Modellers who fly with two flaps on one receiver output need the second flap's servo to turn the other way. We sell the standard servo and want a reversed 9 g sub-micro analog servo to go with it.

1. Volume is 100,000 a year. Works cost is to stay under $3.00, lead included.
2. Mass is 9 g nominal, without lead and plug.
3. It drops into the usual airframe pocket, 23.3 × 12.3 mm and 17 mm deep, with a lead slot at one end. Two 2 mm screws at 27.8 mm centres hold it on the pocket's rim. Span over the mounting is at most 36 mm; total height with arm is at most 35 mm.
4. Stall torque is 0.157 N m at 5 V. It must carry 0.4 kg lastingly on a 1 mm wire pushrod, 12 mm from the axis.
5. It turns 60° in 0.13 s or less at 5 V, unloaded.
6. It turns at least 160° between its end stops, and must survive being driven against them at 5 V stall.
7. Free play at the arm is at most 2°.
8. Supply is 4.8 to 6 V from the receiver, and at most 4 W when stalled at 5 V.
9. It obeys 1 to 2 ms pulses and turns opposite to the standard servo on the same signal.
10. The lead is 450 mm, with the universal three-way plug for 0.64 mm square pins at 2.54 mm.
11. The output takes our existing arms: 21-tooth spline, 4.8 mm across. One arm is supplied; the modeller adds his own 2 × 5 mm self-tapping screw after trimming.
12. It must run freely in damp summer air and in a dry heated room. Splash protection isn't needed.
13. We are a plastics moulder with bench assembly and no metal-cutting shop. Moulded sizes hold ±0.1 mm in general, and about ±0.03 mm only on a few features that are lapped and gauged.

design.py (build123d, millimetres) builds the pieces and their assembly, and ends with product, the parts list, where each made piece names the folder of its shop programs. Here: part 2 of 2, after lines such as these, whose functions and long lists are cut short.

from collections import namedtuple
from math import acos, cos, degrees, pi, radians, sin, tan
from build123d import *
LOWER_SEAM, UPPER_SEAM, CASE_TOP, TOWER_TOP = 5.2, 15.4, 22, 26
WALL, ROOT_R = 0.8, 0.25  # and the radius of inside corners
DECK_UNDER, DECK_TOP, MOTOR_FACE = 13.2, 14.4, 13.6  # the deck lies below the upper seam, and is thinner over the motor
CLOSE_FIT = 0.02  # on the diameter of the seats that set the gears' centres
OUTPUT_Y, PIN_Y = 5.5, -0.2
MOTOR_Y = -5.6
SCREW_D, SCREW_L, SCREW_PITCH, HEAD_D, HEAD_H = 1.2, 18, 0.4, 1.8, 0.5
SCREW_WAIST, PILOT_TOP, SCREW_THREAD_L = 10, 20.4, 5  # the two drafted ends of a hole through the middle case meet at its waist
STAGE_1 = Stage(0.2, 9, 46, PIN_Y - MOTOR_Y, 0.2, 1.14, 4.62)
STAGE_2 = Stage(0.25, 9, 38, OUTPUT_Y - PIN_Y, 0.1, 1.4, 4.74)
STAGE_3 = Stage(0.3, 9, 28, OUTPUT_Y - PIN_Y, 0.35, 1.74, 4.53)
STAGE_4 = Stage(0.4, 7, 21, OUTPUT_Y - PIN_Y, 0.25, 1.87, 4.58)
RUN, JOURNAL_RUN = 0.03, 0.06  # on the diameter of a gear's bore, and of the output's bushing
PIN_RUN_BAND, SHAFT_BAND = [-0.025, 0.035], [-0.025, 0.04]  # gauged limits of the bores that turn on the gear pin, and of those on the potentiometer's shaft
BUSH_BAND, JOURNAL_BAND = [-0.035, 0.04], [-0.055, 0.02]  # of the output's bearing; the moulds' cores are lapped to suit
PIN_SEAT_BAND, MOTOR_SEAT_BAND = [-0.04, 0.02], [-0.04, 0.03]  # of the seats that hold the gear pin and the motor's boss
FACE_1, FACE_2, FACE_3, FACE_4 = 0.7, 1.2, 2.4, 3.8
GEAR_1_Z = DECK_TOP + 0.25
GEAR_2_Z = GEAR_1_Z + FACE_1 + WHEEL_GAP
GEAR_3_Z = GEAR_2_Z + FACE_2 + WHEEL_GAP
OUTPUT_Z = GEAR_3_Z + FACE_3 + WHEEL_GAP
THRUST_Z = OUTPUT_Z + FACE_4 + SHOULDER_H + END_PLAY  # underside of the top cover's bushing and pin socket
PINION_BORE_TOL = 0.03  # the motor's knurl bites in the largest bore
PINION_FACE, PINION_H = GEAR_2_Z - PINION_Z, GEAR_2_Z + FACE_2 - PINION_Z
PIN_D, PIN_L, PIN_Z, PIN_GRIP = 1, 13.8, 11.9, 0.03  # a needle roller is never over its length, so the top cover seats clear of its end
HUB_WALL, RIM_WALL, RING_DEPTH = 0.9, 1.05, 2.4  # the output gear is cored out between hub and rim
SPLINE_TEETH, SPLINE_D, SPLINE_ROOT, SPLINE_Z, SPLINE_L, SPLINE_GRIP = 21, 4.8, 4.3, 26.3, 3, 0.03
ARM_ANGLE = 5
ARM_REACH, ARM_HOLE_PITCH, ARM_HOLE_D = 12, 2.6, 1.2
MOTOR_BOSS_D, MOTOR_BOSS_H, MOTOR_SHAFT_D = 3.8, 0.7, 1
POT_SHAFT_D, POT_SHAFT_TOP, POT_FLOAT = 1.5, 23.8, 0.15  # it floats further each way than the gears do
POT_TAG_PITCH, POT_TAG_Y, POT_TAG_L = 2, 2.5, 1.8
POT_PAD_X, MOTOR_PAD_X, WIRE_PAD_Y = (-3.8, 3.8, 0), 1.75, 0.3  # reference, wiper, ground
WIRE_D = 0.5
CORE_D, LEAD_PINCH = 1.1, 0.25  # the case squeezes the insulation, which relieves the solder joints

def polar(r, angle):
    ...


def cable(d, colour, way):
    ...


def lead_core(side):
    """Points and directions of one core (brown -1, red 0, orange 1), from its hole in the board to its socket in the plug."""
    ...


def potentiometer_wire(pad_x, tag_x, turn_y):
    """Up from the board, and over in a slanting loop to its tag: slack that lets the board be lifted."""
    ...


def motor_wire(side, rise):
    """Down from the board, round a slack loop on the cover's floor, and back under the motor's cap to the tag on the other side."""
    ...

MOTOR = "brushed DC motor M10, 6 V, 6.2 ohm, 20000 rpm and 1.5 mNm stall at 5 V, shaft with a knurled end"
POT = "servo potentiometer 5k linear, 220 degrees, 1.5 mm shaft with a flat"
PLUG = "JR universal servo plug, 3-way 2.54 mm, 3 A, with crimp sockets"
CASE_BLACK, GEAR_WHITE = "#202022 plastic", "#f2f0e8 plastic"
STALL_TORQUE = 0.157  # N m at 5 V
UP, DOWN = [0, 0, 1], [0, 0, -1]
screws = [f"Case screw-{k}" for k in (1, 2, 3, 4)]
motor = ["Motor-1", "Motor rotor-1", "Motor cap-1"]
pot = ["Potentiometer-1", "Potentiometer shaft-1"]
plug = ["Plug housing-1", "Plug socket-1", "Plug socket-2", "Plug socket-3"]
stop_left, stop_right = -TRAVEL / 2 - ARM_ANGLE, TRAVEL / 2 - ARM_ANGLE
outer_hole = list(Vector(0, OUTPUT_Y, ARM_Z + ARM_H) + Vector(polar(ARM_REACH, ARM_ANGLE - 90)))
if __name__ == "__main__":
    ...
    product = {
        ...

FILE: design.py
        "pieces": {
            # The case is unfilled nylon, because it is also the bearing; ABS would need thicker walls
            "Middle case": {"folder": "middle_case", "material": "PA6", "finish": CASE_BLACK},
            "Top cover": {"folder": "top_cover", "material": "PA6", "finish": CASE_BLACK},
            "Bottom cover": {"folder": "bottom_cover", "material": "PA6", "finish": CASE_BLACK},
            "Motor pinion": {"folder": "motor_pinion", "material": "PA6", "finish": GEAR_WHITE},
            "First gear": {"folder": "first_gear", "material": "PA6", "finish": GEAR_WHITE},
            "Second gear": {"folder": "second_gear", "material": "PA6", "finish": GEAR_WHITE},
            "Third gear": {"folder": "third_gear", "material": "PA6-GF30", "finish": GEAR_WHITE},
            "Output gear": {"folder": "output_gear", "material": "acetal (POM)", "finish": GEAR_WHITE},
            "Arm": {"folder": "arm", "material": "PA6", "finish": "#e9e9ea plastic"},
            "Control board": {"folder": "control_board", "material": "FR4", "finish": "green plastic"},
            "Label": {"folder": "label", "material": "PET", "finish": "#2c2e2e plastic"},
            "Motor": {"bought": MOTOR, "material": "steel", "finish": "zinc steel", "grams": 2.2},
            "Motor rotor": {"bought": MOTOR, "material": "steel", "finish": "steel", "grams": 1},
            "Motor cap": {"bought": MOTOR, "material": "PA6", "finish": "black plastic", "grams": 0.2},
            "Potentiometer": {"bought": POT, "material": "PBT", "finish": "black plastic", "grams": 0.45},
            "Potentiometer shaft": {"bought": POT, "material": "brass", "finish": "brass", "grams": 0.2},
            "Gear pin": {"bought": f"hardened and ground pin (needle roller) {PIN_D} x {PIN_L}, length h13, 60 HRC", "material": "bearing steel 100Cr6", "finish": "steel", "grams": 0.09},
            "Case screw": {"bought": f"self-tapping screw {SCREW_D}x{SCREW_L}, miniature cross-recessed pan head", "material": "steel", "finish": "zinc steel", "grams": 0.15,
                           "threads": [{"male": True, "d": SCREW_D, "pitch": -SCREW_PITCH, "from": [0, 0, SCREW_THREAD_L - SCREW_L], "to": [0, 0, -SCREW_L]}]},
            "Plug housing": {"bought": PLUG, "material": "PBT", "finish": "#262626 plastic", "grams": 0.2},
            "Plug socket": {"bought": PLUG, "material": "phosphor bronze", "finish": "gold", "grams": 0.06},
        },
        "bodies": {
            "case": ["Middle case-1"],
            "output": ["Output gear-1", "Arm-1", "Potentiometer shaft-1"],
            "third gear": ["Third gear-1"],
            "second gear": ["Second gear-1"],
            "first gear": ["First gear-1"],
            "rotor": ["Motor rotor-1", "Motor pinion-1"],
        },
        "joins": [
            ["Motor-1", "Middle case-1", "glue"],
            ["Potentiometer-1", "Middle case-1", "glue"],
            ["Motor pinion-1", "Motor rotor-1", "press"],  # on the shaft's knurl
            ["Gear pin-1", "Middle case-1", "press"],
            ["Top cover-1", "Middle case-1", "press"],  # on the tongues' crush ribs, which centre it; the case screws hold it down
            ["Output gear-1", "Potentiometer shaft-1", "press"],  # about 15 N, on the crush ribs; the flat turns the wiper, and end loads go by the gears' thrust faces
            ["Arm-1", "Output gear-1", "press"],  # a hand push on the spline; for flight it takes its centre screw, which is not fitted here
            ["Label-1", "Top cover-1", "glue"],  # self-adhesive
        ],
        "tolerances": {
            "Motor pinion": {"features": [{"at": [0, 0, (PINION_FACE + PINION_H) / 2], "size": [-PINION_BORE_TOL, PINION_BORE_TOL]}]},
            "First gear": {"features": [{"at": [0, 0, FACE_1], "size": PIN_RUN_BAND}]},
            "Second gear": {"features": [{"at": [0, 0, FACE_2], "size": SHAFT_BAND}]},
            "Third gear": {"features": [{"at": [0, 0, FACE_3], "size": PIN_RUN_BAND}]},
            "Output gear": {"features": [
                {"at": [0, 0, RING_DEPTH / 2], "d": POT_SHAFT_D + CLOSE_FIT, "size": SHAFT_BAND},
                {"at": [SPLINE_D / 2, 0, TOWER_TOP - WALL - OUTPUT_Z], "size": JOURNAL_BAND},
            ]},
            "Middle case": {"features": [
                {"at": [0, MOTOR_Y, (MOTOR_FACE + DECK_TOP) / 2], "d": MOTOR_BOSS_D + CLOSE_FIT, "size": MOTOR_SEAT_BAND},
                {"at": [0, PIN_Y, DECK_UNDER], "d": PIN_D - PIN_GRIP, "size": PIN_SEAT_BAND},
                {"at": [0, OUTPUT_Y, DECK_TOP], "d": POT_SHAFT_D + RUN, "size": SHAFT_BAND},
            ]},
            "Top cover": {"features": [
                {"at": [0, PIN_Y, TOWER_TOP - WALL], "d": PIN_D + CLOSE_FIT, "size": PIN_SEAT_BAND},
                {"at": [0, OUTPUT_Y, TOWER_TOP - WALL], "d": SPLINE_D + JOURNAL_RUN, "size": BUSH_BAND},
            ]},
        },
        "joints": [
            {"name": "output", "type": "hinge", "on": "case", "moves": "output", "at": [0, OUTPUT_Y, THRUST_Z], "axis": UP, "range": [stop_left, stop_right]},
            {"name": "third gear", "type": "hinge", "on": "case", "moves": "third gear", "at": [0, PIN_Y, GEAR_3_Z], "axis": UP},
            {"name": "second gear", "type": "hinge", "on": "case", "moves": "second gear", "at": [0, OUTPUT_Y, GEAR_2_Z], "axis": UP},  # it runs on the potentiometer's shaft, which turns with the output
            {"name": "first gear", "type": "hinge", "on": "case", "moves": "first gear", "at": [0, PIN_Y, GEAR_1_Z], "axis": UP},
            {"name": "rotor", "type": "hinge", "on": "case", "moves": "rotor", "at": [0, MOTOR_Y, MOTOR_FACE], "axis": UP},
        ],
        "stops": [{"joint": "output", "at": at, "between": ["Output gear-1", "Top cover-1"]} for at in (stop_left, stop_right)],
        "couples": [
            {"follows": "third gear", "drive": "output", "ratio": -STAGE_4.wheel / STAGE_4.pinion, "between": ["Third gear-1", "Output gear-1"]},
            {"follows": "second gear", "drive": "third gear", "ratio": -STAGE_3.wheel / STAGE_3.pinion, "between": ["Second gear-1", "Third gear-1"]},
            {"follows": "first gear", "drive": "second gear", "ratio": -STAGE_2.wheel / STAGE_2.pinion, "between": ["First gear-1", "Second gear-1"]},
            {"follows": "rotor", "drive": "first gear", "ratio": -STAGE_1.wheel / STAGE_1.pinion, "between": ["Motor pinion-1", "First gear-1"]},
        ],
        # Through lead and bridge the stalled motor draws 0.7 A and gives 1.3 mNm: x 201 x 0.6 at the output, for moments only; a third of that for good.
        # 20000 rpm / 201, less the drag of the gears: 0.11 s for 60 degrees.
        "drives": [{"joint": "output", "by": ["Motor-1", "Motor rotor-1"], "rated": 0.052, "peak": STALL_TORQUE, "speed": 545, "brake": False}],
        "tools": [{"on": "Arm-1", "at": outer_hole, "payload_kg": 0.4}],
        # Supply: one rail from the receiver, 4.8 to 6 V; 6 mA at rest; stalled, about 0.7 A and at most 0.8 A at 5 V; the board holds the motor to about 0.7 A at 6 V too. Red and brown (28 AWG) bring it to J1 through the 3 A plug.
        # Command: 1 to 2 ms pulses on the orange core, to J1 and the controller U1.
        # Motor: the 1.2 A bridge Q1 to Q4, by two 30 AWG wires from M1. Sensor: U1's reference and position input, by three wires from RV1.
        # The motor's two wires cross, and so do the potentiometer's outer two: that reverses the servo.
        # It has no brake, fuse, stall cut-out or stop button: without pulses or supply the drive stops.
        # The first three cables are one bonded ribbon, and each core ends on its pad, its bare tip in the board's hole left out
        "cables": [
            cable(CORE_D, "#74402f", lead_core(-1)),
            cable(CORE_D, "#e0402c", lead_core(0)),
            cable(CORE_D, "#f59a1e", lead_core(1)),
            cable(WIRE_D, "red", potentiometer_wire(POT_PAD_X[0], POT_TAG_PITCH, 6.6)),
            cable(WIRE_D, "white", potentiometer_wire(POT_PAD_X[1], 0, 6.4)),
            cable(WIRE_D, "black", potentiometer_wire(POT_PAD_X[2], -POT_TAG_PITCH, 6.4)),
            cable(WIRE_D, "red", motor_wire(-1, 0)),
            cable(WIRE_D, "black", motor_wire(1, 1.2 * WIRE_D)),
        ],
        "order": [
            {"put": ["Middle case-1"]},
            {"put": motor, "from": DOWN, "travel": 16},
            {"put": pot, "from": DOWN, "travel": 22},  # its three wires are soldered on first, as are the motor's two
            {"put": ["Gear pin-1"], "from": UP, "travel": 14},  # pressed to the floor of its seat
            {"put": ["First gear-1"], "from": UP, "travel": 12},  # each gear goes on with silicone grease, which is left out
            {"put": ["Motor pinion-1"], "from": UP, "travel": 12},  # the first gear is lifted into mesh and goes down with it as it is pressed, with an anvil under the shaft's rear end
            {"put": ["Second gear-1"], "from": UP, "travel": 12},
            {"put": ["Third gear-1"], "from": UP, "travel": 10},
            {"put": ["Output gear-1"], "from": UP, "travel": 10},  # it fits the shaft's flat one way only, and stops on the second gear; an anvil holds the shaft flush with the potentiometer's back
            {"put": ["Top cover-1"], "from": UP, "travel": 16},
            {"put": ["Control board-1"], "from": DOWN, "travel": 6},  # with its lead; the five wires are soldered to it outside the case
            {"put": ["Bottom cover-1"], "from": DOWN, "travel": 8},
            {"put": screws, "from": DOWN, "travel": 22},
            {"put": ["Label-1"], "from": UP, "travel": 10},
            {"put": ["Arm-1"], "from": UP, "travel": 6},
            {"put": plug, "from": UP, "travel": 20},  # it is crimped to the lead beforehand, and comes with the board
        ],
        "show": [
            {"move": {"output": 60}, "seconds": 1},
            {"move": {"output": -70}, "seconds": 1.5},
            {"move": {"output": stop_right}, "seconds": 1.2},
            {"move": {"output": stop_left}, "seconds": 1.5},
            {"move": {"output": 0}, "seconds": 1},
        ],
        "spec": {"grams": 9, "volts": 5, "watts": 4, "loads": [
            {"joint": "output", "newton_metres": STALL_TORQUE},
            {"on": "Arm-1", "newtons": 1000 * STALL_TORQUE / ARM_REACH, "way": [*polar(1, ARM_ANGLE), 0], "at": outer_hole},
        ]},
    }
